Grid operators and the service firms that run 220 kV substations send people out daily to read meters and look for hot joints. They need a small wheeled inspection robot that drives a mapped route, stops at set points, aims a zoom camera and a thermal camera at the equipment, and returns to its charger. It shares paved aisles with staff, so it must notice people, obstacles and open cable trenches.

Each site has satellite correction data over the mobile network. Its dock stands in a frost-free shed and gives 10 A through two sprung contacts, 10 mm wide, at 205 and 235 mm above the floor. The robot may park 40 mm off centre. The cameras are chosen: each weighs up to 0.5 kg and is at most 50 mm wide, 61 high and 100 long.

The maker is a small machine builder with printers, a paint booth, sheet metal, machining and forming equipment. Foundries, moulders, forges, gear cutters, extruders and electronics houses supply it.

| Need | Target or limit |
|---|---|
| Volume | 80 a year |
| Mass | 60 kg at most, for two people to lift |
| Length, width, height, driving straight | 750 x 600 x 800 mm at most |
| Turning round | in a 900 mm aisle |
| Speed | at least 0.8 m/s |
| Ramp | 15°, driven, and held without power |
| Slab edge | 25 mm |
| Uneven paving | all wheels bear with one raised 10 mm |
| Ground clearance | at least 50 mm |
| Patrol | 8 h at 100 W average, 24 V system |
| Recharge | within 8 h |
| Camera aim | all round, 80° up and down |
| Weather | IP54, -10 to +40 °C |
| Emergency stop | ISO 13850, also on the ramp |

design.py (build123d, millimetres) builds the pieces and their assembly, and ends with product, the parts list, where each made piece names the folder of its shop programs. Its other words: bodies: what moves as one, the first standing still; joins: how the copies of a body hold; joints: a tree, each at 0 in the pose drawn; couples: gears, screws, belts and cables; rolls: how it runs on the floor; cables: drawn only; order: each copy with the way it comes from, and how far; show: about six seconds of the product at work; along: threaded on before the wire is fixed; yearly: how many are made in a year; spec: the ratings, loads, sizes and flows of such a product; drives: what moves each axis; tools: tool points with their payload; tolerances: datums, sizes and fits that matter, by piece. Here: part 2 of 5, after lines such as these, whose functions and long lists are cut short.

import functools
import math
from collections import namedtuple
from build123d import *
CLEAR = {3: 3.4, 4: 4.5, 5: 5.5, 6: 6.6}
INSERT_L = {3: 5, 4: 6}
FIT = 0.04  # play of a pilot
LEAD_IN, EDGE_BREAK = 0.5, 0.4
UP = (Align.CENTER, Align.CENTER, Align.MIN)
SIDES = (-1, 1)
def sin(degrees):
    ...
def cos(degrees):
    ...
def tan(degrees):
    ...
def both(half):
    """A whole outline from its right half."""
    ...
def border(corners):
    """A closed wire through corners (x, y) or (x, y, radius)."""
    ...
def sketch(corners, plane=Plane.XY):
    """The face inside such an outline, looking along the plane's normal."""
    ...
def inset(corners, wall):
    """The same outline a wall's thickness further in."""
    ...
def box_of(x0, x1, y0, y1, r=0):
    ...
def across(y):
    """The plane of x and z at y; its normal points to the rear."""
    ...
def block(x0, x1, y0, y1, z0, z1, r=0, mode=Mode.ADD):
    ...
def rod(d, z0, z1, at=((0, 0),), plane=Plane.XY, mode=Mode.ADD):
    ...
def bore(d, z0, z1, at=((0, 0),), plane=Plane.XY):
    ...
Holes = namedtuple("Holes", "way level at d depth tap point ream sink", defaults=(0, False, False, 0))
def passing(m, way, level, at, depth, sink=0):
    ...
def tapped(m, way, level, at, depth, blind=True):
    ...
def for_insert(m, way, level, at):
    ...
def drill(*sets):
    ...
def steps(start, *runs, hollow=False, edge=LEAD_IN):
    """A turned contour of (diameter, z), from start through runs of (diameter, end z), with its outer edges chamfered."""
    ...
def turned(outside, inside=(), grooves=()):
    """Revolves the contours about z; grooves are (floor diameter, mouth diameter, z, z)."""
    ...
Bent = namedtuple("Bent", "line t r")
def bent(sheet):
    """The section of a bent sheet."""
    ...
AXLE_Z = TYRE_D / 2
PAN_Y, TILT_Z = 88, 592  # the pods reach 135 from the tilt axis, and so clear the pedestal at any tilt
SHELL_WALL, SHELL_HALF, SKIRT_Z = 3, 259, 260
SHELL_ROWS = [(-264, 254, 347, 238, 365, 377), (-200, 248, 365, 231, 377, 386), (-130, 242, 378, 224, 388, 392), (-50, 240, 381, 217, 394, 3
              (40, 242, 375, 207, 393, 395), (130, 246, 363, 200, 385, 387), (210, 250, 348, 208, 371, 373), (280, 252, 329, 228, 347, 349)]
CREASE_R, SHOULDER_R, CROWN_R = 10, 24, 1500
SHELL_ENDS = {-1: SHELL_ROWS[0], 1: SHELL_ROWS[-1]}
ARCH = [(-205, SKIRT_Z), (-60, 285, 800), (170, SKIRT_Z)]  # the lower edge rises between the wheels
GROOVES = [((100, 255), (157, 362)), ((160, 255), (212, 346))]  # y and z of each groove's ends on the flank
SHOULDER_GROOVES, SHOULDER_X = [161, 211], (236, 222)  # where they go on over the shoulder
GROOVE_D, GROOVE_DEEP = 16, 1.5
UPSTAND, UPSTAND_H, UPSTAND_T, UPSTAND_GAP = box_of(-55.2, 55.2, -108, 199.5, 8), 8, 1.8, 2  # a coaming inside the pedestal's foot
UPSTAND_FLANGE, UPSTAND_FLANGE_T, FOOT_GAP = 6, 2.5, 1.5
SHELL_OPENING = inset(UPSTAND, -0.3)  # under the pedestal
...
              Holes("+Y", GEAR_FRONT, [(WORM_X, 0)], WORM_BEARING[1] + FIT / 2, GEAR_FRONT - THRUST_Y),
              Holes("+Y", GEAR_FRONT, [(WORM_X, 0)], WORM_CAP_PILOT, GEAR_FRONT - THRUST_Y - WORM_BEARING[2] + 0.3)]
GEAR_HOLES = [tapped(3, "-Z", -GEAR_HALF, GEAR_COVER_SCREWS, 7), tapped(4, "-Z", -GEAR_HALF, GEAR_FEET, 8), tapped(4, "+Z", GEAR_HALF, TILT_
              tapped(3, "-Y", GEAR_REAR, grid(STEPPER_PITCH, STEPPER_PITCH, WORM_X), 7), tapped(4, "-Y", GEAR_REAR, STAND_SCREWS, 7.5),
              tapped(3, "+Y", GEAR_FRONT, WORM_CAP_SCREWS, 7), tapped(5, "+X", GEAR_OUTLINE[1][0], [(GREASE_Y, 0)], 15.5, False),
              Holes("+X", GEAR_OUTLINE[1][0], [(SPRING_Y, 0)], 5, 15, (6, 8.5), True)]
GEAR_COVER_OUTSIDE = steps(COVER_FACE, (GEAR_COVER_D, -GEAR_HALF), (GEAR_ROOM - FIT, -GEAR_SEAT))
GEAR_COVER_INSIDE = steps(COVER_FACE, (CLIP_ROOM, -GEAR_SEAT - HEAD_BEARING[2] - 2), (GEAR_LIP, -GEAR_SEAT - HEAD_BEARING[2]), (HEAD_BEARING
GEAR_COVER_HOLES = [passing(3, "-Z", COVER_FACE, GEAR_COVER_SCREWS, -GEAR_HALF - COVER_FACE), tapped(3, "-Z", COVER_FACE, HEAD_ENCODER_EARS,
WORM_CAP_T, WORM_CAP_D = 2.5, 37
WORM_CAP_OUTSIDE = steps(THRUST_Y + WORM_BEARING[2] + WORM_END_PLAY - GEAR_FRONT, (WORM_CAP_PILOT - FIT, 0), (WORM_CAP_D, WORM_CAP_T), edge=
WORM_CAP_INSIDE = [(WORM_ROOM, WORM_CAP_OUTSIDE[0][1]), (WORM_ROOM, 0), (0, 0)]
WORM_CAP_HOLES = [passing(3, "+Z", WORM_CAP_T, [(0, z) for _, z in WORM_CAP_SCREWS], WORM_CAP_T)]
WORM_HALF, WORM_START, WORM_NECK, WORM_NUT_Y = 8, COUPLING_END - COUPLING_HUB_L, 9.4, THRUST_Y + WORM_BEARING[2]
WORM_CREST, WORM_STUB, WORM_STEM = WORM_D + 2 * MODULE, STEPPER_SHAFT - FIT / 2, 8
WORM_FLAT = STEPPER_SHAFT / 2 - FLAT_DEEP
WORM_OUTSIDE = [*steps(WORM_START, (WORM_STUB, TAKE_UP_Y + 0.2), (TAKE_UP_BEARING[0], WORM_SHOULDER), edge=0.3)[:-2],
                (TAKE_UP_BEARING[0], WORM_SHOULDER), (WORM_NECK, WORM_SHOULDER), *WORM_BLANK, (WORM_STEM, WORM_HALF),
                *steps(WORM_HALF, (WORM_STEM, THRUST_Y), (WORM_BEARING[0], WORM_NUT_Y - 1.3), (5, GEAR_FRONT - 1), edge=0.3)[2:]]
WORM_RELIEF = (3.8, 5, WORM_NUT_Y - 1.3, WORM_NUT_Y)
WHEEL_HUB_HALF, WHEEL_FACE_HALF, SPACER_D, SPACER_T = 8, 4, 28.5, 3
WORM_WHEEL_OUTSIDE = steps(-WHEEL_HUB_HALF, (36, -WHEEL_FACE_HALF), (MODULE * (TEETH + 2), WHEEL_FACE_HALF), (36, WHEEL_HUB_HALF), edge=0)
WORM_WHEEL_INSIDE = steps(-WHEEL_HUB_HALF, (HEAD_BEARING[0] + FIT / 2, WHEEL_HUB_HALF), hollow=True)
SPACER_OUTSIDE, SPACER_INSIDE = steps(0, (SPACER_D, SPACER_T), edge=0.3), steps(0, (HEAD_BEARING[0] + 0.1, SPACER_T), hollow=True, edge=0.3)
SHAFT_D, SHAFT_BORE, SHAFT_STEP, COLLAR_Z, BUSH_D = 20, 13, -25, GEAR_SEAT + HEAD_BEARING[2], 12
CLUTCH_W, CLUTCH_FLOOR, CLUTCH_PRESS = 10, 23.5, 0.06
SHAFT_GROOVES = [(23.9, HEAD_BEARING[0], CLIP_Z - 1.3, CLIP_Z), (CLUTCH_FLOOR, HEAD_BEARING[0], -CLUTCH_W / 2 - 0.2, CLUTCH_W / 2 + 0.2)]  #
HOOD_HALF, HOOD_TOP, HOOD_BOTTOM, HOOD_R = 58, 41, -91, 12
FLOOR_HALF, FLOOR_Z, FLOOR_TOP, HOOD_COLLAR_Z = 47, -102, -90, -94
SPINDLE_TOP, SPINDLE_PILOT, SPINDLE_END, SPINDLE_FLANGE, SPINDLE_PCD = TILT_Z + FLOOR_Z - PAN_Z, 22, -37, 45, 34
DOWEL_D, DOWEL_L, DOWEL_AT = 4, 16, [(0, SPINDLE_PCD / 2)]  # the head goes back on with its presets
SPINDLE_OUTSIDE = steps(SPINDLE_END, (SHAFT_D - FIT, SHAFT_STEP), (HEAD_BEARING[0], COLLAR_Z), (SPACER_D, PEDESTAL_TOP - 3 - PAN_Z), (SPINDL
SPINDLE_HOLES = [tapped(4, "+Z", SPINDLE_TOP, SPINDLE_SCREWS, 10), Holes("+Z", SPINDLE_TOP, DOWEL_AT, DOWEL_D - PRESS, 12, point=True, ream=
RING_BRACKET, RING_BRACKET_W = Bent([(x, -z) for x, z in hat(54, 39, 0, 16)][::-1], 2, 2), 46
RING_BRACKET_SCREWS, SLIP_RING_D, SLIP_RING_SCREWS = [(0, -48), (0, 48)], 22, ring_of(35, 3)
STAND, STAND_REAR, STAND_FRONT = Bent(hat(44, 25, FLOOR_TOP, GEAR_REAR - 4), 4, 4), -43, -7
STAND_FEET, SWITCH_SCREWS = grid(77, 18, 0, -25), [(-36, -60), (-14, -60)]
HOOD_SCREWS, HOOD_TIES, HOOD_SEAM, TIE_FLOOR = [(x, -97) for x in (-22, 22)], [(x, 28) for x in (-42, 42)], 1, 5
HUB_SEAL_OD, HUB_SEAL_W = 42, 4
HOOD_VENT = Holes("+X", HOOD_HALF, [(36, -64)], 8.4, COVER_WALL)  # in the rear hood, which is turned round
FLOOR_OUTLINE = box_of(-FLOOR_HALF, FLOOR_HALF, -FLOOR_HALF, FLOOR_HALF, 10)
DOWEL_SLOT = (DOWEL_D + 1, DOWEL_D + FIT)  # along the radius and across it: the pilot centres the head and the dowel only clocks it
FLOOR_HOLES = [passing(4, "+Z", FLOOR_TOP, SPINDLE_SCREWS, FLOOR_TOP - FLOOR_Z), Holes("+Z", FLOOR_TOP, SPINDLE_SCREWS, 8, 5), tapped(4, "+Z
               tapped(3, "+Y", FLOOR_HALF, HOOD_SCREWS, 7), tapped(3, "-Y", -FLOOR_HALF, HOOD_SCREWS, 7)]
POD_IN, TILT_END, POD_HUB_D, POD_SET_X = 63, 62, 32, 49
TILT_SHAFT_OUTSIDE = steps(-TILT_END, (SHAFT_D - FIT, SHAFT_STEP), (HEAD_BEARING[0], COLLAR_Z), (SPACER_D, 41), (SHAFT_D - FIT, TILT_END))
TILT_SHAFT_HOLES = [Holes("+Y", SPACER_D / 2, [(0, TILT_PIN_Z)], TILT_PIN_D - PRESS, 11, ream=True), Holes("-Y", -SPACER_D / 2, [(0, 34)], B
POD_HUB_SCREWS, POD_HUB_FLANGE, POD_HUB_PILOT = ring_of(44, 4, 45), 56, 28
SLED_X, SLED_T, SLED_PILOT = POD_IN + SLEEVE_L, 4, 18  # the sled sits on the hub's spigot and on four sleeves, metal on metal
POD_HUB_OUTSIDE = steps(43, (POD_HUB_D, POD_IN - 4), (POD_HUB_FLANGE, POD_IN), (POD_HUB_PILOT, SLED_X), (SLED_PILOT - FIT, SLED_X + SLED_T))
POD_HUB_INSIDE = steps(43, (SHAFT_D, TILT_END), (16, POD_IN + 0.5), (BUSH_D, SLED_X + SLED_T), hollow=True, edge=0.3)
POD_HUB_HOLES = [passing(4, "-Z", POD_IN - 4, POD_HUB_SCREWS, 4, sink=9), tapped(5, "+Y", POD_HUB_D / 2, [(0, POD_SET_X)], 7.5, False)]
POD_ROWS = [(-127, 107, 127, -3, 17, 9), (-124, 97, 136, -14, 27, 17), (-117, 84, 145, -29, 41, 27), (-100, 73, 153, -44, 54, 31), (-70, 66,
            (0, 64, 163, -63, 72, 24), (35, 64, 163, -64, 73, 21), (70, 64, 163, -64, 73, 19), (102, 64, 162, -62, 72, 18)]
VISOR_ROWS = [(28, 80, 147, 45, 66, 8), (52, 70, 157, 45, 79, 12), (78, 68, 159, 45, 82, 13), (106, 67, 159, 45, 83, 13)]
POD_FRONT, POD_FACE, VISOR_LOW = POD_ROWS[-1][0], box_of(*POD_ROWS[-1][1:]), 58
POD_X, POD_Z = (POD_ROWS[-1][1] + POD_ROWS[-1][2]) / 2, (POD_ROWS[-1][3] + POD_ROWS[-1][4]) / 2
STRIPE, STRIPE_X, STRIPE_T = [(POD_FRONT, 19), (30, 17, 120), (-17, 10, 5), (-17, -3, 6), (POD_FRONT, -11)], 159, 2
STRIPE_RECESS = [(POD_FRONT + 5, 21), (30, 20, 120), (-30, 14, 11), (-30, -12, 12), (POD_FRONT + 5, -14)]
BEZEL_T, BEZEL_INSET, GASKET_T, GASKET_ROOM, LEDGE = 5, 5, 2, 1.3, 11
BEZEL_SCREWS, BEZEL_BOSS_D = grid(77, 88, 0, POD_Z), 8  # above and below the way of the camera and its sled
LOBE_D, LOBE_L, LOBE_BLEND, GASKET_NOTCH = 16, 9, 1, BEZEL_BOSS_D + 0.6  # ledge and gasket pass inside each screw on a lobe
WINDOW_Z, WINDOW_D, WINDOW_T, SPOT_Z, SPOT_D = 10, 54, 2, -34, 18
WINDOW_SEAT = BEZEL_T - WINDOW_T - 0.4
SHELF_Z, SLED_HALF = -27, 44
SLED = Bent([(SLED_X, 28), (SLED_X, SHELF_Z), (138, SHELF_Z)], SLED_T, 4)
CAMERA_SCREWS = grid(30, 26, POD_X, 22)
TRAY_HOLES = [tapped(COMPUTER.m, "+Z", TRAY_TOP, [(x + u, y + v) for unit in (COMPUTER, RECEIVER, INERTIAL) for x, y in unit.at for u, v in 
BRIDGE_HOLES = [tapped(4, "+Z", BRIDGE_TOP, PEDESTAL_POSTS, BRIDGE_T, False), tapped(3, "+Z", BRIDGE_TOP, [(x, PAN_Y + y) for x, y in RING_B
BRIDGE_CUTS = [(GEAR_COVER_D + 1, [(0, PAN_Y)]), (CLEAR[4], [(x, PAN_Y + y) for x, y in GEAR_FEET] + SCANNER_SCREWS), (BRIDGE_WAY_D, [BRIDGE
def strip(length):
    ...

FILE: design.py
def make_lower_charging_strip():
    return strip(STRIPS["lower"][0])


CHOCK_HOLES = [tapped(4, "-Z", 0, CHOCK_SCREWS, CHOCK.t, False)]


def make_battery_chock():
    with BuildPart() as chock:
        extrude(sketch(bent(CHOCK), Plane.YZ), CHOCK_W / 2, both=True)
        drill(*CHOCK_HOLES)
    return chock.part


MAT_OUTLINE, PAD_OUTLINE = box_of(-80, 80, 4 - BATTERY_L / 2, BATTERY_L / 2 - 4, 8), box_of(-PAD_W / 2, PAD_W / 2, -PAD_L / 2, PAD_L / 2, 8)


def make_battery_mat():
    with BuildPart() as mat:
        extrude(sketch(MAT_OUTLINE), MAT_T)
    return mat.part


def make_battery_pad():
    with BuildPart() as pad:
        extrude(sketch(PAD_OUTLINE), PAD_T)
    return pad.part


def make_tray():
    with BuildPart() as tray:
        extrude(sketch(TRAY_OUTLINE, Plane.XY.offset(DECK_TOP)), TRAY_T)
        bore(6, DECK_TOP, TRAY_TOP, TRAY_SCREWS + BRIDGE_SCREWS + [p for p in TUB_SCREWS if abs(p[1]) < 100])
        drill(*TRAY_HOLES)
    return tray.part


TONGUE = box_of(-TONGUE_HALF, TONGUE_HALF, BRIDGE_FRONT - 10, SCANNER_Y + SCANNER_W / 2, 4)


def make_bridge():
    with BuildPart() as bridge:
        extrude(sketch(bent(BRIDGE), across(BRIDGE_FRONT)), BRIDGE_FRONT - BRIDGE_REAR)
        extrude(sketch(TONGUE, Plane.XY.offset(BRIDGE_TOP)), -BRIDGE_T)
        extrude(sketch(BRIDGE_WINDOW, Plane.YZ), RAIL_X, both=True, mode=Mode.SUBTRACT)
        bore(6, TRAY_TOP, TRAY_TOP + BRIDGE_T, BRIDGE_SCREWS)
        for d, at in BRIDGE_CUTS:
            bore(d, BRIDGE_TOP - BRIDGE_T, BRIDGE_TOP, at)
        drill(*BRIDGE_HOLES)
    return bridge.part


def make_power_board():
    with BuildPart() as board:
        block(-BOARD_W / 2, BOARD_W / 2, -BOARD_L / 2, BOARD_L / 2, 0, BOARD_T)
        bore(3.2, 0, BOARD_T, BOARD_SCREWS)
    return board.part


# ================================================================ Skin


def shell_section(row, wall=0, drop=0):
    _, crease_x, crease_z, shoulder_x, shoulder_z, crown = row
    low = SKIRT_Z - 30
    foot = SHELL_HALF + (SHELL_HALF - crease_x) * (SKIRT_Z - low) / (crease_z - SKIRT_Z)
    return inset(both([(foot, low), (crease_x, crease_z - drop, CREASE_R), (shoulder_x, shoulder_z - drop, SHOULDER_R), (0, crown - drop, CROWN_R)]), wall)


@functools.cache
def shell_body(wall=0):
    """The skin of the body, or the room a wall's thickness inside it."""
    sections = []
    for k, row in enumerate(SHELL_ROWS):
        a, b = SHELL_ROWS[max(k - 1, 0)], SHELL_ROWS[min(k + 1, len(SHELL_ROWS) - 1)]
        drop = wall * (math.hypot(1, (b[5] - a[5]) / (b[0] - a[0])) - 1)
        sections.append(across(row[0]) * border(shell_section(row, wall, drop)))
    return Solid.make_loft(sections)


def ball_centre(axis):
    """Where the ball that leaves a groove stands over the skin's outermost point on that axis."""
    p, normal = max(shell_body().find_intersection_points(axis), key=lambda hit: hit[0].dot(axis.direction))
    return p + normal * math.copysign(GROOVE_D / 2 - GROOVE_DEEP, normal.dot(axis.direction))


@functools.cache
def groove_lines():
    """The ball's way along each groove of the right side: those in the flank, then those in the shoulder."""
    flank = [[ball_centre(Axis((0, y, z), (1, 0, 0))) for y, z in (ends[0], [(a + 3 * b) / 4 for a, b in zip(*ends)])] for ends in GROOVES]
    shoulder = [[ball_centre(Axis((x, y, 0), (0, 0, 1))) for x in SHOULDER_X] for y in SHOULDER_GROOVES]
    return [(a, a + (b - a) * 1.6) for a, b in flank] + [(a + (a - b) * 1.3, a + (b - a) * 3.6) for a, b in shoulder]


ANTENNA_AT = [Pos(s * MAST_X, MAST_Y, MAST_Z) * Rot(ANTENNA_LEAN, 0, 0) for s in SIDES]
ANTENNA_HOLES = [(s * MAST_X, MAST_Y - back - 0.7) for s in SIDES for back in (0, RADIO_BACK)]
HATCH_NOTCH = inset(both(HATCH_PLAN), -SEAM)


def make_shell():
    with BuildPart() as shell:
        add(shell_body())
        add(shell_body(SHELL_WALL), mode=Mode.SUBTRACT)
        extrude(sketch([(-400, 200), (-400, SKIRT_Z), *ARCH, (400, SKIRT_Z), (400, 200)], Plane.YZ), 300, both=True, mode=Mode.SUBTRACT)
        for opening in (SHELL_OPENING, HATCH_NOTCH):
            extrude(sketch(opening, Plane.XY.offset(350)), 60, mode=Mode.SUBTRACT)
        bore(MAST_D + 2, 355, 400, ANTENNA_HOLES)
        for low, high in groove_lines():
            groove = Solid.make_cylinder(GROOVE_D / 2, (high - low).length, Plane(low, z_dir=high - low))
            add([groove, groove.mirror(Plane.YZ)], mode=Mode.SUBTRACT)
    return shell.part


LENGTHWISE = Rot(0, 0, 90)  # the place of the long prints, whose own x runs along the robot


def lengthwise(part):
    with BuildPart() as piece:
        add(LENGTHWISE.inverse() * part)
    return piece.part


@functools.cache
def sill_block():
    """Bonded inside the shell: it closes the arch, takes the shell's screws and meets the deck's seal with its lip."""
    def skin(y, z):
        return max(p.X for p, _ in shell_body(SHELL_WALL + SILL_GAP).find_intersection_points(Axis((0, y, z), (1, 0, 0)))), z

    (rear, front), low = SILL_ENDS, DECK_TOP - TAPE_W
    with BuildPart() as sill:
        loft([sketch([(230, SILL_TOP), (230, low), skin(y, low), skin(y, SILL_TOP)], across(y)) for y in (rear + (front - rear) * k / 6 for k in range(7))], ruled=True)
        with BuildPart(mode=Mode.INTERSECT):
            block(230, 254.2, rear, front, DECK_TOP, SILL_TOP, 2)
            block(SILL_LIP_X, 254.2, rear, front, low, DECK_TOP, 2)
        block(220, 246, rear, front, DECK_TOP + 4, SILL_TOP, mode=Mode.SUBTRACT)
        rod(BOSS_D, DECK_TOP, DECK_TOP + BOSS_H, SILL_SCREWS)
        drill(for_insert(4, "-Z", DECK_TOP, SILL_SCREWS))
    return sill.part


def mirrored(part):
    with BuildPart() as other:
        add(part.mirror(Plane.YZ))
    return other.part


def make_right_sill():
    return lengthwise(sill_block())


def make_left_sill():
    return lengthwise(mirrored(sill_block()))


@functools.cache
def make_right_antenna_seat():
    """Bonded under the shell, drawn along the mast: its plate spreads a push on the mast out to the shoulder."""
    foot, radio = -MAST_SUNK - ANTENNA_SEAT_T, [(0, -RADIO_BACK)]
    with BuildPart() as seat:
        block(-36, 54, -RADIO_BACK - 11, 47, -1, 30, 8)
        block(-13, 13, -RADIO_BACK - 11, 12, -ANTENNA_SEAT_T, 0, 6)
        block(-13, 13, -12, 12, foot, 0, 6)
        block(27, 46, -12, 60, -1, 4.5, mode=Mode.SUBTRACT)  # clears the wheel's cable
        add(ANTENNA_AT[1].inverse() * shell_body(SHELL_WALL + SILL_GAP), mode=Mode.INTERSECT)
        bore(ANTENNA_M + 0.4, foot, 0, [(0, 0), *radio])
        bore(MAST_D + 0.4, -MAST_SUNK, 30)
        bore(MAST_D + 0.4, 0, 30, radio)
    return seat.part


def make_left_antenna_seat():
    return mirrored(make_right_antenna_seat())


def hatch_prism(inward, z, mode=Mode.ADD):
    extrude(sketch(inset(both(HATCH_PLAN), inward), Plane.XY.offset(z)), 60, mode=mode)


def make_hatch_rest():
    """Bonded under the shell along the whole seam: a gutter with two drains, in which the hatch's wall stands on a pad."""
    front, dam = HATCH_PLAN[-1][1], GUTTER_END + GUTTER_WALL
    sumps = [box_of(*sorted((x - math.copysign(5, x), x + math.copysign(13, x))), dam, y + 5) for x, y in DRAINS]
    with BuildPart() as channel:
        hatch_prism(-GUTTER_OUT, GUTTER_FLOOR)
        hatch_prism(GUTTER_IN, GUTTER_FLOOR, Mode.SUBTRACT)
        block(-200, 200, -400, dam, 0, HATCH_BROW_Z - 1, mode=Mode.SUBTRACT)
        block(-10, 10, front - 10, front + 10, 0, HATCH_BROW_Z, mode=Mode.SUBTRACT)
        for sump in sumps:
            extrude(sketch(sump, Plane.XY.offset(GUTTER_FLOOR)), GUTTER_LIP - GUTTER_FLOOR)
    with BuildPart() as rest:
        hatch_prism(-GUTTER_BOND, GUTTER_Z)
        hatch_prism(-GUTTER_OUT, GUTTER_LIP, Mode.SUBTRACT)
        hatch_prism(GUTTER_IN + GUTTER_WALL, GUTTER_Z, Mode.SUBTRACT)
        for sump in sumps:
            extrude(sketch(inset(sump, -GUTTER_WALL), Plane.XY.offset(GUTTER_Z)), GUTTER_LIP - GUTTER_Z)
        lips = SHELL_ENDS[-1][0] + LIP_L + 1
        extrude(sketch(both([(CENTRE_HALF + 1.5, GUTTER_END), (CENTRE_HALF + 1.5, lips), (200, lips), (200, 0)])), 500, mode=Mode.INTERSECT)
        add(channel.part, mode=Mode.SUBTRACT)
        add(shell_body(SHELL_WALL + SILL_GAP), mode=Mode.INTERSECT)
        bore(DRAIN_D - 0.2, GUTTER_Z, GUTTER_FLOOR, DRAINS)
    return rest.part


def make_upstand():
    """Bonded into the shell's opening by its flange; the pedestal's screws hold its lugs, and so the roof, to the bridge."""
    low, half, r = Plane.XY.offset(350), UPSTAND[1][0], PEDESTAL_POST_D / 2
    with BuildPart() as wall:
        extrude(sketch(UPSTAND, low), 70)
        add(Pos(0, 0, UPSTAND_H) * shell_body(), mode=Mode.INTERSECT)
    with BuildPart() as upstand:
        extrude(sketch(inset(UPSTAND, -UPSTAND_FLANGE), low), 70)
        add(shell_body(SHELL_WALL + SILL_GAP), mode=Mode.INTERSECT)
        add(wall.part)
        add(Pos(0, 0, -SHELL_WALL - UPSTAND_FLANGE_T) * shell_body(), mode=Mode.SUBTRACT)
        extrude(sketch(inset(UPSTAND, UPSTAND_T), low), 70, mode=Mode.SUBTRACT)
        for x, y in PEDESTAL_POSTS:
            s, roof = math.copysign(1, x), max(p.Z for p, _ in shell_body().find_intersection_points(Axis((x, y, 0), (0, 0, 1))))
            block(*sorted((x - s * r, s * half)), y - r, y + r, BRIDGE_TOP, BRIDGE_TOP + SLEEVE_L)
            block(*sorted((x + s * (r + 1), s * half)), y - r, y + r, BRIDGE_TOP, round(roof))
        bore(SLEEVE_D + 0.3, BRIDGE_TOP, BRIDGE_TOP + SLEEVE_L, PEDESTAL_POSTS)
    return lengthwise(upstand.part)


def panel_face(end):
    """The swept end face at the right corner: x along it, y up, z out of it."""
    return Plane((CENTRE_HALF, end * PANEL_ENDS[end][0], 0), x_dir=(-end * cos(PANEL_SWEEP), sin(PANEL_SWEEP), 0), z_dir=(sin(PANEL_SWEEP), end * cos(PANEL_SWEEP), 0))


def panel_body(end, wall):
    face_y, face_z, bevel_y, bevel_z = PANEL_ENDS[end]
    face = panel_face(end)
    side = [(0, 200), (0, face_z, 7), (bevel_y - face_y, bevel_z), (-150, bevel_z + 30), (-150, 200)]
    plan = [(0, end * 200), (0, end * (face_y + 0.3 + CENTRE_HALF * tan(PANEL_SWEEP))), (SHELL_HALF - 1, end * (face_y + 0.3 - (SHELL_HALF - 1 - CENTRE_HALF) * tan(PANEL_SWEEP)), PANEL_R), (SHELL_HALF + 6, end * 200)]
    with BuildPart() as body:
        section = sketch(shell_section(SHELL_ENDS[end], wall), across(SHELL_ENDS[end][0] + end * 4))
        extrude(section, 20, dir=(0, -end, 0))
        extrude(section, 80, dir=(0, end * cos(PANEL_FALL[end]), -sin(PANEL_FALL[end])))
        extrude(sketch(inset(side, wall), Plane(face.origin, x_dir=face.z_dir, z_dir=-face.x_dir)), 300, both=True, mode=Mode.INTERSECT)
        extrude(sketch(inset(plan, wall), Plane.XY.offset(200)), 200, mode=Mode.INTERSECT)
    return body.part


def lip(end, x0, x1):
    """A collar inside an end cover, and the lip on it that reaches under the shell."""
    row = SHELL_ENDS[end]
    with BuildPart() as collar:
        extrude(sketch(shell_section(row, 2), across(row[0] + end * SEAM)), -end * 2.4)
        extrude(sketch(shell_section(row, LIP_INSET), across(row[0] + end * SEAM)), end * (LIP_L + SEAM))
        extrude(sketch(shell_section(row, LIP_INSET + LIP_T), across(row[0])), 20, both=True, mode=Mode.SUBTRACT)
        block(x0, x1, -400, 400, DECK_TOP, 400, mode=Mode.INTERSECT)
    return collar.part


def bosses(at, reach, outer):
    """Feet that stand on the deck and run into the end wall."""
    with BuildPart() as feet:
        for x, y in at:
            block(x - BOSS_D / 2, x + BOSS_D / 2, *sorted((y - math.copysign(BOSS_D / 2, y), y + math.copysign(reach, y))), DECK_TOP, DECK_TOP + BOSS_H, 2)
        add(outer, mode=Mode.INTERSECT)
    return feet.part


def lamp_place(end):
    return panel_face(end).location * Pos(-end * (LAMP_X - CENTRE_HALF), LAMP_Z, -LAMP_SUNK)


@functools.cache
def corner_panel(end):
    at = [(x, end * y) for x, y in PANEL_BOSSES]
    with BuildPart() as panel:
        add(panel_body(end, 0))
        add(panel_body(end, COVER_WALL), mode=Mode.SUBTRACT)
        block(CENTRE_HALF + SEAM, 300, *sorted((SHELL_ENDS[end][0] + end * SEAM, end * 400)), COVER_Z + 1, 400, mode=Mode.INTERSECT)
        x, y = CENTRE_HALF + SEAM, PANEL_ENDS[end][0]
        extrude(sketch([(x - 1, end * (y - 2)), (x + 2, end * (y + 1)), (x - 1, end * (y + 1))]), 400, mode=Mode.SUBTRACT)  # breaks the edge at the seam
        add(lip(end, CENTRE_HALF + 2, 300))
        add(bosses(at, 20, panel_body(end, 1)))
        drill(for_insert(4, "-Z", DECK_TOP, at))
        with Locations(lamp_place(end)):
            Box(LAMP_L + 0.6, LAMP_H + 0.6, LAMP_T, align=UP, mode=Mode.SUBTRACT)
            Cylinder(2, 2 * COVER_WALL, mode=Mode.SUBTRACT)
    return panel.part


def make_right_rear_panel():
    return corner_panel(-1)


def make_left_rear_panel():
    return mirrored(corner_panel(-1))


def make_right_front_panel():
    return corner_panel(1)


def make_left_front_panel():
    return mirrored(corner_panel(1))


HATCH_BACK = Pos(0, HATCH_END, COVER_Z) * Rot(90 - HATCH_LEAN, 0, 0)
HATCH_LID = Pos(0, HATCH_PLAN[-1][1], HATCH_TOP) * Rot(HATCH_SLOPE, 0, 0)
PLATE_AT = HATCH_BACK * Pos(0, PLATE_UP, -PLATE_T)
STOP_AT, SWITCH_AT = [HATCH_LID * Pos(s * BUTTON_X, -BUTTON_DOWN, 0) for s in (1, -1)]
PLATE_OUTLINE = box_of(-PLATE_W / 2, PLATE_W / 2, -PLATE_H / 2, PLATE_H / 2, 3)


def hatch_body(wall):
    with BuildPart() as body:
        extrude(sketch(inset(both(HATCH_PLAN), wall), Plane.XY.offset(COVER_Z - wall)), 200)
        for face in (HATCH_BACK, HATCH_LID):
            split(bisect_by=Plane(face).offset(-wall), keep=Keep.BOTTOM)
        brow = body.edges().filter_by(Axis.X).filter_by(lambda e: e.center().Z > 340).sort_by(Axis.Y)[0]
        fillet(brow, 14 - wall)
    return body.part


def make_hatch():
    at = [(x, -y) for x, y in CENTRE_BOSSES]
    with BuildPart() as hatch:
        add(hatch_body(0))
        add(hatch_body(COVER_WALL), mode=Mode.SUBTRACT)
        block(2 - CENTRE_HALF, CENTRE_HALF - 2, HATCH_END + 2, -310, COVER_Z, DECK_TOP)  # meets the deck's seal
        extrude(sketch(COVER_LINE), DECK_TOP, mode=Mode.SUBTRACT)
        block(-200, 200, -272, 0, 200, HATCH_BROW_Z, mode=Mode.SUBTRACT)
        block(-200, 200, -CABLE_NOTCH[0], 0, 200, CABLE_NOTCH[1], mode=Mode.SUBTRACT)
        add(bosses(at, 20, hatch_body(1)))
        drill(for_insert(4, "-Z", DECK_TOP, at))
        extrude(sketch(inset(PLATE_OUTLINE, -3), Plane(PLATE_AT)), -2.5)
        extrude(sketch(inset(PLATE_OUTLINE, -0.4), Plane(PLATE_AT)), PLATE_T + 1, mode=Mode.SUBTRACT)
        bore(STOP_HOLE, -COVER_WALL - 1, 1, plane=Plane(STOP_AT))
        bore(SWITCH_HOLE, -COVER_WALL - 1, 1, plane=Plane(SWITCH_AT))
    return hatch.part


def nose_body(wall):
    with BuildPart() as body:
        extrude(sketch(shell_section(SHELL_ENDS[1], wall), across(SHELL_ENDS[1][0])), 100, both=True)
        extrude(sketch(inset(NOSE_SIDE, wall), Plane.YZ), CENTRE_HALF - wall, both=True, mode=Mode.INTERSECT)
    return body.part


def make_nose():
    with BuildPart() as nose:
        add(nose_body(0))
        add(nose_body(COVER_WALL), mode=Mode.SUBTRACT)
        block(-200, 200, SHELL_ENDS[1][0] + SEAM, 400, COVER_Z, 400, mode=Mode.INTERSECT)
        extrude(sketch(COVER_LINE), DECK_TOP, mode=Mode.SUBTRACT)
        block(-200, 200, 0, CABLE_NOTCH[0], 200, CABLE_NOTCH[1], mode=Mode.SUBTRACT)
        add(lip(1, 5 - CENTRE_HALF, CENTRE_HALF - 5))
        add(bosses(CENTRE_BOSSES, 20, nose_body(1)))
        drill(for_insert(4, "-Z", DECK_TOP, CENTRE_BOSSES))
    return nose.part


GRILLE_AT = {name: Pos(0, PEDESTAL_KNEE, PEDESTAL_TOP) * Rot(PEDESTAL_SLOPE, 0, 0) * Pos(0, -down, -GRILLE_T) for name, (down, _) in GRILLES.items()}


def grille_outline(name):
    return box_of(-GRILLE_W / 2, GRILLE_W / 2, -GRILLES[name][1] / 2, GRILLES[name][1] / 2, 3)


SCANNER_SHOULDER, SCANNER_HOLE, POST_FOOT = BRIDGE_TOP + SCANNER_BASE, SCANNER_W + 1.4, BRIDGE_TOP + SLEEVE_L

def make_pedestal():
    with BuildPart() as pedestal:
        extrude(sketch(PEDESTAL_SIDE, Plane.YZ), PEDESTAL_HALF, both=True)
        fillet(pedestal.edges().filter_by(lambda e: e.center().Z > 351), PEDESTAL_R)
        room = inset(PEDESTAL_SIDE, COVER_WALL)
        with BuildPart(mode=Mode.SUBTRACT):  # its inside runs evenly round the upstand, and squeezes the seal from the side
            extrude(sketch(room, Plane.YZ), PEDESTAL_HALF, both=True)
            extrude(sketch(inset(UPSTAND, -UPSTAND_GAP)), PEDESTAL_TOP, mode=Mode.INTERSECT)
        add(Pos(0, 0, FOOT_GAP) * shell_body(), mode=Mode.SUBTRACT)
        with BuildPart(mode=Mode.PRIVATE) as posts:
            rod(PEDESTAL_POST_D, POST_FOOT, PEDESTAL_TOP, PEDESTAL_POSTS)
            block(-PEDESTAL_HALF + 2, PEDESTAL_HALF - 2, SCANNER_Y - 20, 220, SCANNER_SHOULDER + 0.6, PEDESTAL_TOP)  # shuts the scanner's slot off from the inside
            rod(SCANNER_HOLE + 2 * COVER_WALL, SCANNER_SHOULDER + 0.6, PEDESTAL_TOP, [(0, SCANNER_Y)])
            extrude(sketch(inset(PEDESTAL_SIDE, 2), Plane.YZ), PEDESTAL_HALF, both=True, mode=Mode.INTERSECT)
        add(posts.part)
        bore(SLEEVE_D + 0.3, POST_FOOT, POST_FOOT + SLEEVE_L, PEDESTAL_POSTS)
        bore(8.4, POST_FOOT + SLEEVE_L, PEDESTAL_TOP, PEDESTAL_POSTS)
        bore(SPINDLE_FLANGE + 2, PEDESTAL_TOP - 2 * COVER_WALL, PEDESTAL_TOP, [(0, PAN_Y)])
        bore(SCANNER_HOLE, SCANNER_SHOULDER, PEDESTAL_TOP - 5, [(0, SCANNER_Y)])
        block(PEDESTAL_R + 1 - PEDESTAL_HALF, PEDESTAL_HALF - PEDESTAL_R - 1, SCANNER_Y - 2, 220, *SCANNER_SLOT, mode=Mode.SUBTRACT)
        for name, d in (("speaker", SPEAKER_D - 4), ("microphone", MICROPHONE_D - 4)):
            extrude(sketch(inset(grille_outline(name), -0.4), Plane(GRILLE_AT[name])), 2 * GRILLE_T, mode=Mode.SUBTRACT)
            bore(d, -COVER_WALL, 1, plane=Plane(GRILLE_AT[name]))
    return lengthwise(pedestal.part)


def grille_holes(d):
    return [(i * GRILLE_PITCH, j * GRILLE_PITCH) for i in range(-3, 4) for j in range(-3, 4) if math.hypot(i, j) * GRILLE_PITCH < d / 2 - 4]


def grille(name, d):
    with BuildPart() as plate:
        extrude(sketch(grille_outline(name)), GRILLE_T)
        bore(GRILLE_HOLE, 0, GRILLE_T, grille_holes(d))
    return plate.part


def make_speaker_grille():
    return grille("speaker", SPEAKER_D)


def make_microphone_grille():
    return grille("microphone", MICROPHONE_D)


def make_name_plate():
    with BuildPart() as plate:
        extrude(sketch(PLATE_OUTLINE), PLATE_T)
    return plate.part


def make_mast():
    with BuildPart() as mast:
        turned(MAST_OUTSIDE, steps(MAST_OUTSIDE[0][1], (MAST_BORE, MAST_OUTSIDE[-1][1]), hollow=True, edge=0), MAST_GROOVES)
    return mast.part


# ================================================================ Corner module


def lathed(outside, inside=(), grooves=(), holes=()):
    with BuildPart() as piece:
        turned(outside, inside, grooves)
        drill(*holes)
    return piece.part


def make_steering_housing():
    return lathed(STEERING_HOUSING_OUTSIDE, STEERING_HOUSING_INSIDE, holes=STEERING_HOUSING_HOLES)


def make_rotor_hub():
    return lathed(ROTOR_HUB_OUTSIDE, ROTOR_HUB_INSIDE, holes=ROTOR_HUB_HOLES)


def make_cable_tube():
    return lathed(CABLE_TUBE_OUTSIDE, CABLE_TUBE_INSIDE)


def make_crown():
    half = CABLE_WAY / 2
    with BuildPart() as crown:
        extrude(sketch(CROWN_OUTLINE, Plane.XY.offset(CROWN_BOTTOM)), CROWN_TOP - CROWN_BOTTOM)
        rod(OUTPUT_D, CROWN_TOP, 0)
        chamfer(crown.edges().group_by(Axis.Z)[-1], LEAD_IN)
        extrude(sketch(CROWN_LUG, Plane.XY), CROWN_TOP)  # meets the stop posts
        rod(CROWN_SPIGOT[0], 0, CROWN_SPIGOT[2])
        bore(CROWN_SPIGOT[1], CABLE_TUBE_SEAT - CABLE_TUBE_SUNK, 1)
        block(LEG_HEAD, LEG_OUT, -CROWN_HALF, CROWN_HALF, CROWN_BOTTOM, CROWN_BOTTOM + LEG_SUNK, mode=Mode.SUBTRACT)
        block(LEG_HEAD - 10, half, -half, half, CROWN_BOTTOM, CABLE_WAY_TOP, 3.5, mode=Mode.SUBTRACT)
        block(CABLE_WELL, half, -half, half, CROWN_BOTTOM, -CABLE_TUBE_SUNK, 3.5, mode=Mode.SUBTRACT)
        drill(*CROWN_HOLES)
    return crown.part


LEG_TANGENT = math.degrees(math.atan2(CROWN_HALF, LEG_TOP + LEG_HEAD_H) - math.acos(LEG_R / math.hypot(CROWN_HALF, LEG_TOP + LEG_HEAD_H)))


@functools.cache
def leg_outline():
    x, y = LEG_R * cos(LEG_TANGENT), LEG_R * sin(LEG_TANGENT)
    with BuildSketch() as outline:
        with BuildLine():
            Polyline((x, y), (LEG_TOP + LEG_HEAD_H, CROWN_HALF), (LEG_TOP, CROWN_HALF), (LEG_TOP, -CROWN_HALF), (LEG_TOP + LEG_HEAD_H, -CROWN_HALF), (x, -y))
            ThreePointArc((x, -y), (LEG_R, 0), (x, y))
        make_face()
    return outline.sketch.face()


def make_leg():
    with BuildPart() as leg:
        extrude(Pos(0, 0, LEG_HEAD) * leg_outline(), LEG_OUT - LEG_HEAD, dir=(0, 0, 1))
        block(LEG_TOP + LEG_HEAD_H, LEG_R + 1, -LEG_R - 1, LEG_R + 1, LEG_HEAD, LEG_IN, mode=Mode.SUBTRACT)
        bore(LEG_BORE, LEG_IN, LEG_OUT)
        chamfer(leg.edges().filter_by(GeomType.CIRCLE).filter_by(lambda e: abs(e.radius - LEG_BORE / 2) < 0.01).sort_by(Axis.Z)[-1], LEAD_IN)
        for opening in (LEG_WINDOW, LEG_NOTCH):
            extrude(sketch(opening, Plane.XY.offset(LEG_IN)), LEG_OUT - LEG_IN, mode=Mode.SUBTRACT)
        drill(*LEG_HOLES, LEG_CABLE_WAY)
    return leg.part


def make_hub_housing():
    return lathed(HUB_HOUSING_OUTSIDE, HUB_HOUSING_INSIDE, HUB_HOUSING_GROOVES, HUB_HOUSING_HOLES)


def make_axle():
    with BuildPart() as axle:
        turned(AXLE_OUTSIDE, AXLE_INSIDE, AXLE_GROOVES)
        block(0, GEARBOX_SHAFT / 2 + KEY_HUB, -KEY_W / 2, KEY_W / 2, AXLE_END, WHEEL_FACE, mode=Mode.SUBTRACT)
        drill(*AXLE_HOLES)
    return axle.part


def make_motor_housing():
    return lathed(MOTOR_HOUSING_OUTSIDE, MOTOR_HOUSING_INSIDE, MOTOR_HOUSING_GROOVES, MOTOR_HOUSING_HOLES)


def make_motor_cover():
    with BuildPart() as cover:
        turned(MOTOR_COVER_OUTSIDE, [(0, COVER_END), *MOTOR_COVER_INSIDE])
        block(-MOTOR_D, -MOTOR_SOCKET_R, -MOTOR_D, MOTOR_D, *MOTOR_COVER_FLAT, mode=Mode.SUBTRACT)
        drill(*MOTOR_COVER_HOLES)
    return cover.part


def make_motor_shaft():
    with BuildPart() as shaft:
        turned(MOTOR_SHAFT_OUTSIDE)
        for d, z0, z1 in MOTOR_SHAFT_FLATS:
            block(-d, d, d / 2 - FLAT_DEEP, d, z0, z1, mode=Mode.SUBTRACT)
    return shaft.part


def spoke_window(grow=0):
    """One window between two spokes."""
    with BuildSketch() as window:
        Circle(WINDOW_OUT + grow)
        Circle(WINDOW_IN - grow, mode=Mode.SUBTRACT)
        apex = (SPOKE_W / 2 - grow) / sin(180 / SPOKES)
        Polygon((apex, 0), (apex + 100, -100 * tan(180 / SPOKES)), (apex + 100, 100 * tan(180 / SPOKES)), align=None, mode=Mode.INTERSECT)
        fillet(window.vertices(), 6 + grow)
    return window.sketch.face()


def spoke_windows(z0, z1):
    """The windows from z0 to z1, with the pattern's draft."""
    window = Solid.make_loft([(Pos(0, 0, z) * spoke_window((z - WEB_IN) * tan(SPOKE_DRAFT))).outer_wire() for z in (z0, z1)], ruled=True)
    return [Rot(0, 0, 360 / SPOKES * (k + 0.5)) * window for k in range(SPOKES)]


def make_rim():
    with BuildPart() as rim:
        turned(RIM_OUTSIDE, RIM_INSIDE, RIM_GROOVES)
        add(spoke_windows(WEB_IN - 1, WEB_OUT + 1), mode=Mode.SUBTRACT)
        drill(*RIM_HOLES)
    return rim.part


def make_hub_cap():
    r, seat = HUB_CAP_D / 2, RIM_HUB_D / 2
    skirt = seat + 0.8
    bead = [(skirt, WEB_OUT), (seat - CATCH_BEAD, 29), (seat - CATCH_BEAD, 30.5), (skirt, 31.6)]
    with BuildPart() as cap:
        revolve(sketch([(0, HUB_CAP_TOP), (r - 4, HUB_CAP_TOP), (r, HUB_CAP_TOP - 4), (r, WEB_OUT), (skirt, WEB_OUT), (skirt, HUB_CAP_TOP - 5), (seat - 1.8, HUB_CAP_TOP - 2.5), (0, HUB_CAP_TOP - 2.5)], Plane.XZ), Axis.Z)
        bore(CENTRE_CAP_D + 0.6, HUB_CAP_TOP - CENTRE_CAP_SUNK, HUB_CAP_TOP)
        for k in range(CATCHES):  # each catch springs between two slits, and its ramp lets go when the cap is levered off
            start = 360 / CATCHES * k - CATCH_ANGLE / 2
            revolve(Rot(0, 0, start) * sketch(bead, Plane.XZ), Axis.Z, CATCH_ANGLE)
            with Locations((0, 0, WEB_OUT)):
                with PolarLocations(r, 2, start, 2 * CATCH_ANGLE):
                    Box(8, 1.2, CATCH_L, align=UP, mode=Mode.SUBTRACT)
    return cap.part


FENDER_SEAT = CROWN_Z + CROWN_TOP


@functools.cache
def make_right_fender():
    arch = Axis((0, 0, FENDER_TOP - FENDER_R), (1, 0, 0))
    section = bent(Bent([(FENDER_OUT, FENDER_TOP - 45), (FENDER_OUT, FENDER_TOP), (FENDER_IN, FENDER_TOP)], FENDER_T, 8))
    with BuildPart() as fender:
        revolve(sketch(section, Plane.XZ).rotate(arch, -FENDER_FRONT), arch, FENDER_FRONT + FENDER_REAR)
        extrude(sketch(FENDER_NOTCH, Plane.YZ.offset(FENDER_OUT - 8)), 20, mode=Mode.SUBTRACT)
        bore(2 * FENDER_CLEAR, 0, FENDER_OUT + 1, [(0, AXLE_Z)], Plane.YZ)
        extrude(sketch(box_of(FENDER_IN - 10, FENDER_OUT + 0.5, -106, 102.5, 14), Plane.XY.offset(FENDER_LOW)), 100, mode=Mode.INTERSECT)
        block(FENDER_IN, CROWN_OUTLINE[1][0], -CROWN_HALF, CROWN_HALF, FENDER_SEAT, FENDER_TOP - 2.5)
        bore(OUTPUT_D + 1, FENDER_SEAT, FENDER_TOP)
        bore(7, FENDER_SEAT + FENDER_T, FENDER_TOP, FENDER_SCREWS)
        bore(CLEAR[3] + 0.2, FENDER_SEAT, FENDER_TOP, FENDER_SCREWS)
    return fender.part


def make_left_fender():
    return mirrored(make_right_fender())


# ================================================================ Worm unit


def take_up_seat():
    """The mouth of the oblong seat."""
    with BuildSketch(across(TAKE_UP_MOUTH)) as seat:
        with Locations((WORM_X + (WORM_BACK_OFF - WORM_TAKE_UP) / 2, 0)):
            SlotCenterToCenter(WORM_BACK_OFF + WORM_TAKE_UP, TAKE_UP_SEAT)
    return seat.sketch


def make_gear_housing():
    with BuildPart() as housing:
        extrude(sketch(GEAR_OUTLINE), GEAR_HALF, both=True)
        revolve(sketch([(0, -GEAR_HALF), *[(d / 2, z) for d, z in GEAR_INSIDE], (0, GEAR_HALF)], Plane.XZ), Axis.Z, mode=Mode.SUBTRACT)
        extrude(take_up_seat(), TAKE_UP_MOUTH - TAKE_UP_FLOOR, mode=Mode.SUBTRACT)
        drill(*WORM_BORES)
        chamfer(housing.faces().filter_by(Axis.Y).sort_by_distance((WORM_X, TAKE_UP_MOUTH, COUPLING_ROOM / 2))[0].inner_wires()[0].edges(), LEAD_IN)
        drill(*GEAR_HOLES)
    return housing.part


def make_gear_cover():
    return lathed(GEAR_COVER_OUTSIDE, GEAR_COVER_INSIDE, holes=GEAR_COVER_HOLES)


def make_worm_cap():
    return lathed(WORM_CAP_OUTSIDE, [*WORM_CAP_INSIDE, (0, WORM_CAP_T)], holes=WORM_CAP_HOLES)


def make_spacer_ring():
    return lathed(SPACER_OUTSIDE, SPACER_INSIDE)


WORM_ROOT = WORM_D / 2 - 1.25 * MODULE
WORM_GAP = LEAD / 2 - 2.5 * MODULE * tan(20)  # width of the thread's floor


def make_worm():
    """One start, right-handed, 20 degree flanks."""
    top = WORM_CREST / 2 + 0.2
    flank = WORM_GAP / 2 + (top - WORM_ROOT) * tan(20)
    gap = sketch([(WORM_ROOT, -WORM_GAP / 2), (top, -flank), (top, flank), (WORM_ROOT, WORM_GAP / 2)], Plane.XZ)
    turn = Solid.sweep(gap, Edge.make_helix(LEAD, LEAD, WORM_D / 2), is_frenet=True)
    with BuildPart() as worm:
        turned(WORM_OUTSIDE, grooves=[WORM_RELIEF])
        for k in range(-4, 4):
            add(Pos(0, 0, k * LEAD) * Rot(0, 0, 180) * turn, mode=Mode.SUBTRACT)
        block(-WORM_STUB, WORM_STUB, WORM_FLAT, WORM_STUB, WORM_START, COUPLING_END, mode=Mode.SUBTRACT)  # flat for the coupling's set screw
    return worm.part


def wheel_teeth():
    """The outline of the involute teeth, with a tooth on +x."""
    pitch = MODULE * TEETH / 2
    base, root, tip = pitch * cos(20), pitch - 1.25 * MODULE, pitch + MODULE

    def flank(r, side, k):
        roll = math.acos(base / r)
        half = math.degrees((LEAD / 2 - BACKLASH) / 2 / pitch + tan(20) - math.radians(20) - math.tan(roll) + roll)
        return Vector(r * cos(360 * k / TEETH + side * half), r * sin(360 * k / TEETH + side * half))

    edges = []
    for k in range(TEETH):
        edges += [Edge.make_three_point_arc(*[flank(r, -1, k) for r in (root, pitch, tip)]), Edge.make_line(flank(tip, -1, k), flank(tip, 1, k)),
                  Edge.make_three_point_arc(*[flank(r, 1, k) for r in (tip, pitch, root)]), Edge.make_line(flank(root, 1, k), flank(root, -1, k + 1))]
    return Wire(edges)


def make_worm_wheel():  # hobbed without a throat and run in with its worm
    twist = math.degrees(WHEEL_FACE_HALF * tan(LEAD_ANGLE) / (MODULE * TEETH / 2))
    with BuildPart() as wheel:
        add(Solid.make_loft([Pos(0, 0, s * WHEEL_FACE_HALF) * Rot(0, 0, s * twist) * wheel_teeth() for s in SIDES], ruled=True))
        rod(WORM_WHEEL_OUTSIDE[0][0], -WHEEL_HUB_HALF, WHEEL_HUB_HALF)
        revolve(sketch([(0, -WHEEL_HUB_HALF), *[(d / 2, z) for d, z in WORM_WHEEL_INSIDE], (0, WHEEL_HUB_HALF)], Plane.XZ), Axis.Z, mode=Mode.SUBTRACT)
    return wheel.part


def shaft_bore(outside):
    return steps(outside[0][1], (SHAFT_BORE, outside[-1][1]), hollow=True)


def make_pan_spindle():
    with BuildPart() as spindle:
        turned(SPINDLE_OUTSIDE, shaft_bore(SPINDLE_OUTSIDE), SHAFT_GROOVES)
        drill(*SPINDLE_HOLES)
    return spindle.part


TILT_FLAT, TILT_FLAT_L = SHAFT_D / 2 - 1, 8


def make_tilt_shaft():
    with BuildPart() as shaft:
        turned(TILT_SHAFT_OUTSIDE, shaft_bore(TILT_SHAFT_OUTSIDE), SHAFT_GROOVES)
        for s in SIDES:  # flats for the pods' set screws
            block(-SHAFT_D, SHAFT_D, TILT_FLAT, SHAFT_D, s * POD_SET_X - TILT_FLAT_L / 2, s * POD_SET_X + TILT_FLAT_L / 2, mode=Mode.SUBTRACT)
        drill(*TILT_SHAFT_HOLES)
    return shaft.part


# ================================================================ Head

RING_FLOOR = RING_BRACKET.line[2][1]
RING_BRACKET_HOLES = [passing(3, "+Z", 0, RING_BRACKET_SCREWS, RING_BRACKET.t), Holes("+Z", RING_FLOOR, [(0, 0)], 14, RING_BRACKET.t), passing(3, "+Z", RING_FLOOR, SLIP_RING_SCREWS, RING_BRACKET.t)]


def make_slip_ring_bracket():
    with BuildPart() as bracket:
        extrude(sketch(bent(RING_BRACKET), Plane.YZ), RING_BRACKET_W / 2, both=True)
        drill(*RING_BRACKET_HOLES)
    return bracket.part


def make_head_floor():
    with BuildPart() as floor:
        extrude(sketch(FLOOR_OUTLINE, Plane.XY.offset(FLOOR_Z)), FLOOR_TOP - FLOOR_Z)
        bore(SPINDLE_PILOT, FLOOR_Z, FLOOR_TOP)
        chamfer(floor.faces().sort_by(Axis.Z)[0].edges(), LEAD_IN)
        drill(*FLOOR_HOLES)
        with BuildSketch(Plane.XY.offset(FLOOR_Z)):
            with Locations(*DOWEL_AT):
                SlotOverall(*DOWEL_SLOT, rotation=90)
        extrude(amount=FLOOR_TOP - FLOOR_Z, mode=Mode.SUBTRACT)
    return floor.part


STAND_HOLES = [passing(4, "-Z", FLOOR_TOP, STAND_FEET, STAND.t), passing(4, "+Z", GEAR_REAR, [(z, x) for x, z in STAND_SCREWS], STAND.t)]
STAND_SIDE = STAND.line[3][0] + STAND.t
STAND_THREADS = [tapped(3, "+X", STAND_SIDE, SWITCH_SCREWS, STAND.t, False)]


def make_tilt_stand():
    with BuildPart() as stand:
        extrude(sketch(bent(STAND), across(STAND_FRONT)), STAND_FRONT - STAND_REAR)
        drill(*STAND_HOLES, *STAND_THREADS)
    return stand.part


def hood_body(wall):
    with BuildPart() as body:
        block(wall - HOOD_HALF, HOOD_HALF - wall, wall - HOOD_HALF, HOOD_HALF - wall, HOOD_BOTTOM + wall, HOOD_TOP - wall, HOOD_R - wall)
        fillet(body.faces().sort_by(Axis.Z)[-1].edges(), 8 - wall)
        chamfer(body.faces().sort_by(Axis.Z)[0].edges(), 4 - wall / 2)
    return body.part

def hood_half():
    """What both halves share; drawn as the front one."""
    seal = HOOD_HALF - HUB_SEAL_W
    with BuildPart() as hood:
        add(hood_body(0))
        add(hood_body(COVER_WALL), mode=Mode.SUBTRACT)
        extrude(sketch(inset(FLOOR_OUTLINE, -COVER_WALL), Plane.XY.offset(HOOD_COLLAR_Z)), HOOD_BOTTOM - HOOD_COLLAR_Z)  # squeezes the floor's seal
        extrude(sketch(inset(FLOOR_OUTLINE, -HOOD_SEAM), Plane.XY.offset(HOOD_COLLAR_Z)), HOOD_BOTTOM + COVER_WALL - HOOD_COLLAR_Z, mode=Mode.SUBTRACT)
        block(-30, 30, FLOOR_HALF, FLOOR_HALF + COVER_WALL, FLOOR_Z + 1, HOOD_COLLAR_Z)
        with BuildPart(mode=Mode.PRIVATE) as posts:
            for x, z in HOOD_TIES:
                block(*sorted((x - math.copysign(6, x), math.copysign(HOOD_HALF, x))), 0, HOOD_HALF, z - 6, HOOD_TOP)
            add(hood_body(1), mode=Mode.INTERSECT)
        add(posts.part)
        for s in SIDES:  # seats of the hubs' seals
            rod(HUB_SEAL_OD + 6, s * (seal - 1.6), s * (HOOD_HALF - 1), plane=Plane.YZ)
            bore(HUB_SEAL_OD, s * seal, s * HOOD_HALF, plane=Plane.YZ)
        bore(HUB_SEAL_OD - 4, -HOOD_HALF, HOOD_HALF, plane=Plane.YZ)
        split(bisect_by=across(HOOD_SEAM / 2), keep=Keep.BOTTOM)
        rod(9, 0, -HOOD_SEAM, HOOD_TIES, Plane.XZ)  # these meet, and set the seam's squeeze
        drill(passing(3, "+Y", FLOOR_HALF + COVER_WALL, HOOD_SCREWS, COVER_WALL))
    return hood.part


def make_front_hood():
    with BuildPart() as hood:
        add(hood_half())
        drill(passing(3, "-Y", 0, HOOD_TIES, TIE_FLOOR), Holes("+Y", HOOD_HALF, HOOD_TIES, 6.4, HOOD_HALF - TIE_FLOOR))
    return hood.part


def make_rear_hood():
    with BuildPart() as hood:
        add(hood_half())
        drill(for_insert(3, "-Y", 0, HOOD_TIES), HOOD_VENT)
    return hood.part


def make_pod_hub():
    return lathed(POD_HUB_OUTSIDE, POD_HUB_INSIDE, holes=POD_HUB_HOLES)


def lofted(rows, wall=0):
    return Solid.make_loft([across(y) * border(inset(box_of(*rest), wall)) for y, *rest in rows])


BEZEL_BACK = POD_FRONT - BEZEL_T
BEZEL_OUTLINE = [(x - POD_X, z, r) for x, z, r in inset(POD_FACE, BEZEL_INSET + 0.4)]
GASKET_OPENING = [(x - POD_X, z, r) for x, z, r in inset(POD_FACE, LEDGE)]
POD_BOSSES = [(POD_X + x, z) for x, z in BEZEL_SCREWS]
BEZEL_LOBES = [Pos(x, z) * Rot(0, 0, 0 if x > 0 else 180) for x, z in BEZEL_SCREWS]  # x looks outward


@functools.cache
def make_right_pod():
    ledge = BEZEL_BACK - GASKET_ROOM
    with BuildPart() as pod:
        add(lofted(POD_ROWS))
        add(lofted(VISOR_ROWS))
        block(0, 200, POD_FRONT, 200, 0, VISOR_LOW, mode=Mode.SUBTRACT)
        with BuildPart(mode=Mode.PRIVATE) as room:
            add(lofted([(POD_ROWS[1][0] + 1.5, *POD_ROWS[1][1:]), (POD_ROWS[2][0] + 1.5, *POD_ROWS[2][1:]), *POD_ROWS[3:]], COVER_WALL + 0.5))
            split(bisect_by=across(ledge - 4), keep=Keep.TOP)
            bore(POD_HUB_FLANGE + 6, 0, SLED_X + 2, plane=Plane.YZ)
            extrude(sketch(inset(STRIPE_RECESS, -3), Plane.YZ.offset(STRIPE_X - 2.5)), 10, mode=Mode.SUBTRACT)
        add(room.part, mode=Mode.SUBTRACT)
        rod(POD_HUB_FLANGE, POD_IN, SLED_X, plane=Plane.YZ)
        block(SLED_X, SLED_X + 4, -SLED_HALF - 2, ledge - 4, SHELF_Z - 4, 33, mode=Mode.SUBTRACT)
        extrude(sketch(inset(POD_FACE, LEDGE), across(POD_FRONT)), 14, mode=Mode.SUBTRACT)
        rod(LOBE_D, -ledge, LOBE_L - ledge, POD_BOSSES, Plane.XZ)
        extrude(sketch(inset(POD_FACE, BEZEL_INSET), across(ledge)), -20, mode=Mode.SUBTRACT)
        rod(BEZEL_BOSS_D, -ledge, -BEZEL_BACK, POD_BOSSES, Plane.XZ)  # sets the gasket's squeeze
        drill(for_insert(3, "+Y", BEZEL_BACK, POD_BOSSES))
        extrude(sketch(STRIPE_RECESS, Plane.YZ.offset(STRIPE_X)), 10, mode=Mode.SUBTRACT)
        bore(POD_HUB_PILOT + 0.4, 0, SLED_X + 1, plane=Plane.YZ)
        bore(SLEEVE_D + 0.3, 0, SLED_X + 1, POD_HUB_SCREWS, Plane.YZ)
    return pod.part


def make_left_pod():
    return mirrored(make_right_pod())


def make_pod_stripe():
    with BuildPart() as stripe:
        extrude(sketch(STRIPE), STRIPE_T)
    return stripe.part


BEZEL_HOLES = [passing(3, "+Z", BEZEL_T, BEZEL_SCREWS, BEZEL_T, sink=6.8)]


def make_bezel():
    with BuildPart() as bezel:
        extrude(sketch(BEZEL_OUTLINE), BEZEL_T)
        bore(WINDOW_D + 1, WINDOW_SEAT, BEZEL_T, [(0, WINDOW_Z)])
        bore(WINDOW_D - 8, 0, BEZEL_T, [(0, WINDOW_Z)])
        bore(SPOT_D + 0.1, 0, BEZEL_T, [(0, SPOT_Z)])
        drill(*BEZEL_HOLES)
    return bezel.part


def make_bezel_gasket():
    with BuildPart() as gasket:
        extrude(sketch(BEZEL_OUTLINE), GASKET_T)
        with BuildSketch() as cuts:
            add(sketch(GASKET_OPENING))
            with Locations(*BEZEL_LOBES):
                Circle(LOBE_D / 2, mode=Mode.SUBTRACT)
            fillet(cuts.vertices(Select.LAST), LOBE_BLEND)
            with Locations(*BEZEL_LOBES), Locations((GASKET_NOTCH / 2, 0)):
                SlotCenterToCenter(GASKET_NOTCH, GASKET_NOTCH)
        extrude(amount=GASKET_T, mode=Mode.SUBTRACT)
    return gasket.part


SLED_HOLES = [passing(3, "-Z", SHELF_Z, [(x, s * y) for x, y in CAMERA_SCREWS for s in SIDES], SLED.t)]
SLED_THREADS = [tapped(4, "-X", SLED_X, POD_HUB_SCREWS, SLED.t, False), Holes("-X", SLED_X, [(0, 0)], SLED_PILOT, SLED.t, ream=True)]


def make_camera_sled():
    with BuildPart() as sled:
        extrude(sketch(bent(SLED), Plane.XZ), SLED_HALF, both=True)
        drill(*SLED_HOLES, *SLED_THREADS)
    return sled.part


# ================================================================ Bought pieces

KEY_AF = {3: 2.5, 4: 3, 5: 4, 6: 5}


def socket(af, z, depth):
    with BuildSketch(Plane.XY.offset(z)) as hexagon:
        RegularPolygon(af / 2, 6, major_radius=False)
    extrude(hexagon.sketch, -depth, mode=Mode.SUBTRACT)


def hexagon(af, z0, z1):
    with BuildSketch(Plane.XY.offset(z0)) as outline:
        RegularPolygon(af / 2, 6, major_radius=False)
    extrude(outline.sketch, z1 - z0)


def make_cap_screw(m, length):  # ISO 4762
    with BuildPart() as screw:
        turned(steps(-length, (m, 0), ({3: 5.5, 4: 7, 5: 8.5, 6: 10}[m], m), edge=0))
        socket(KEY_AF[m], m, 0.55 * m)
    return screw.part


def make_button_screw(m, length):  # ISO 7380
    head, high = 1.9 * m, 0.55 * m
    with BuildPart() as screw:
        revolve(sketch([(0, -length), (m / 2, -length), (m / 2, 0), (head / 2, 0), (head / 2, high / 4), (0.62 * m, high, m / 2), (0, high)], Plane.XZ), Axis.Z)
        socket(KEY_AF[m] - 0.5, high, 0.35 * m)
    return screw.part


def make_countersunk_screw(m, length):  # ISO 10642
    with BuildPart() as screw:
        turned([(m, -length), (m, -0.62 * m), (2.24 * m, 0)])
        socket(KEY_AF[m] - 0.5, 0, 0.37 * m)
    return screw.part


def make_set_screw(m, length):  # ISO 4026
    with BuildPart() as screw:
        turned([(0.75 * m, -length), (m, m / 8 - length), (m, 0)])
        socket(m / 2, 0, 0.45 * m)
    return screw.part


def make_nut(m, af, high):
    with BuildPart() as nut:
        hexagon(af, 0, high)
        bore(m, 0, high)
    return nut.part


def sleeve(outer, inner, z0, z1):
    return lathed([(outer, z0), (outer, z1)], [(inner, z0), (inner, z1)])


def make_insert(m):
    return sleeve(m + 1, m, -INSERT_L[m], 0)


def make_standoff(m, af, length):
    with BuildPart() as standoff:
        hexagon(af, 0, length)
        rod(m, -2 * m, 0)
        bore(m, length - 2 * m, length)
    return standoff.part


def make_p_clip():
    """Holds a cable along y; its screw is at the origin."""
    r = WHEEL_CABLE_D / 2 + CLIP_T
    with BuildPart() as clip:
        rod(2 * r, -5, 5, [(-CLIP_REACH, r)], Plane.XZ)
        block(-CLIP_REACH, 5, -5, 5, 0, 2 * CLIP_T)
        bore(WHEEL_CABLE_D, -5, 5, [(-CLIP_REACH, r)], Plane.XZ)
        bore(CLEAR[4], 0, 2 * CLIP_T)
    return clip.part


def make_pin(d, length):  # ISO 8734, ISO 2338
    return lathed(steps(0, (d, length), edge=0.4))


def make_tolerance_ring():
    """A split band of waves."""
    outside = HEAD_BEARING[0] + FIT / 2 + CLUTCH_PRESS
    with BuildPart() as ring:
        turned(steps(-CLUTCH_W / 2, (outside, CLUTCH_W / 2), edge=0.4), steps(-CLUTCH_W / 2, (CLUTCH_FLOOR - CLUTCH_PRESS, CLUTCH_W / 2), hollow=True, edge=0))
        with PolarLocations(outside / 2, 20):
            Box(0.9, 1, CLUTCH_W, mode=Mode.SUBTRACT)
        block(0, outside, -0.5, 0.5, -CLUTCH_W, CLUTCH_W, mode=Mode.SUBTRACT)
    return ring.part


def make_worm_spring():
    return sleeve(SPRING_D, SPRING_D - 2 * SPRING_WIRE, 0, SPRING_FITTED)


def make_key(length):  # DIN 6885 A, lying along z on y = 0
    with BuildPart() as key:
        with BuildSketch(Plane.XZ):
            SlotOverall(length, KEY_W, rotation=90)
        extrude(amount=-KEY_W)
    return key.part


def make_circlip(seat, groove, thick, wide, lug):
    """DIN 471 or 472, as it sits in its groove."""
    way = 1 if groove < seat else -1
    with BuildPart() as clip:
        with BuildSketch():
            Circle(max(groove, groove + way * 2 * wide) / 2)
            Circle(min(groove, groove + way * 2 * wide) / 2, mode=Mode.SUBTRACT)
            eyes = [(r * sin(s * 16), -r * cos(16)) for r in [groove / 2 + way * (lug / 2 + 0.2)] for s in SIDES]
            with Locations(*eyes):
                Circle(lug / 2)
                Circle(1, mode=Mode.SUBTRACT)
            Polygon((0, 0), (-5, -groove * 1.2), (5, -groove * 1.2), align=None, mode=Mode.SUBTRACT)
        extrude(amount=thick)
    return clip.part


RACES = {WHEEL_BEARING: 27, HEAD_BEARING: 28.8, MOTOR_BEARING: 10.6, WORM_BEARING: 10.2, TUBE_BEARING: 19.9}  # outside of the inner ring


def make_inner_ring(bearing):
    return lathed(steps(0, (RACES[bearing], bearing[2]), edge=0), steps(0, (bearing[0], bearing[2]), hollow=True, edge=0.3))


def make_outer_ring(bearing):
    """With its balls and its two sunk seals."""
    d, outer, wide = bearing
    land = outer - (RACES[bearing] - d) * 0.8
    return lathed(steps(0, (outer, wide), edge=0.3), steps(0, (land, 0.3), (RACES[bearing] + 0.56, wide - 0.3), (land, wide), hollow=True, edge=0))
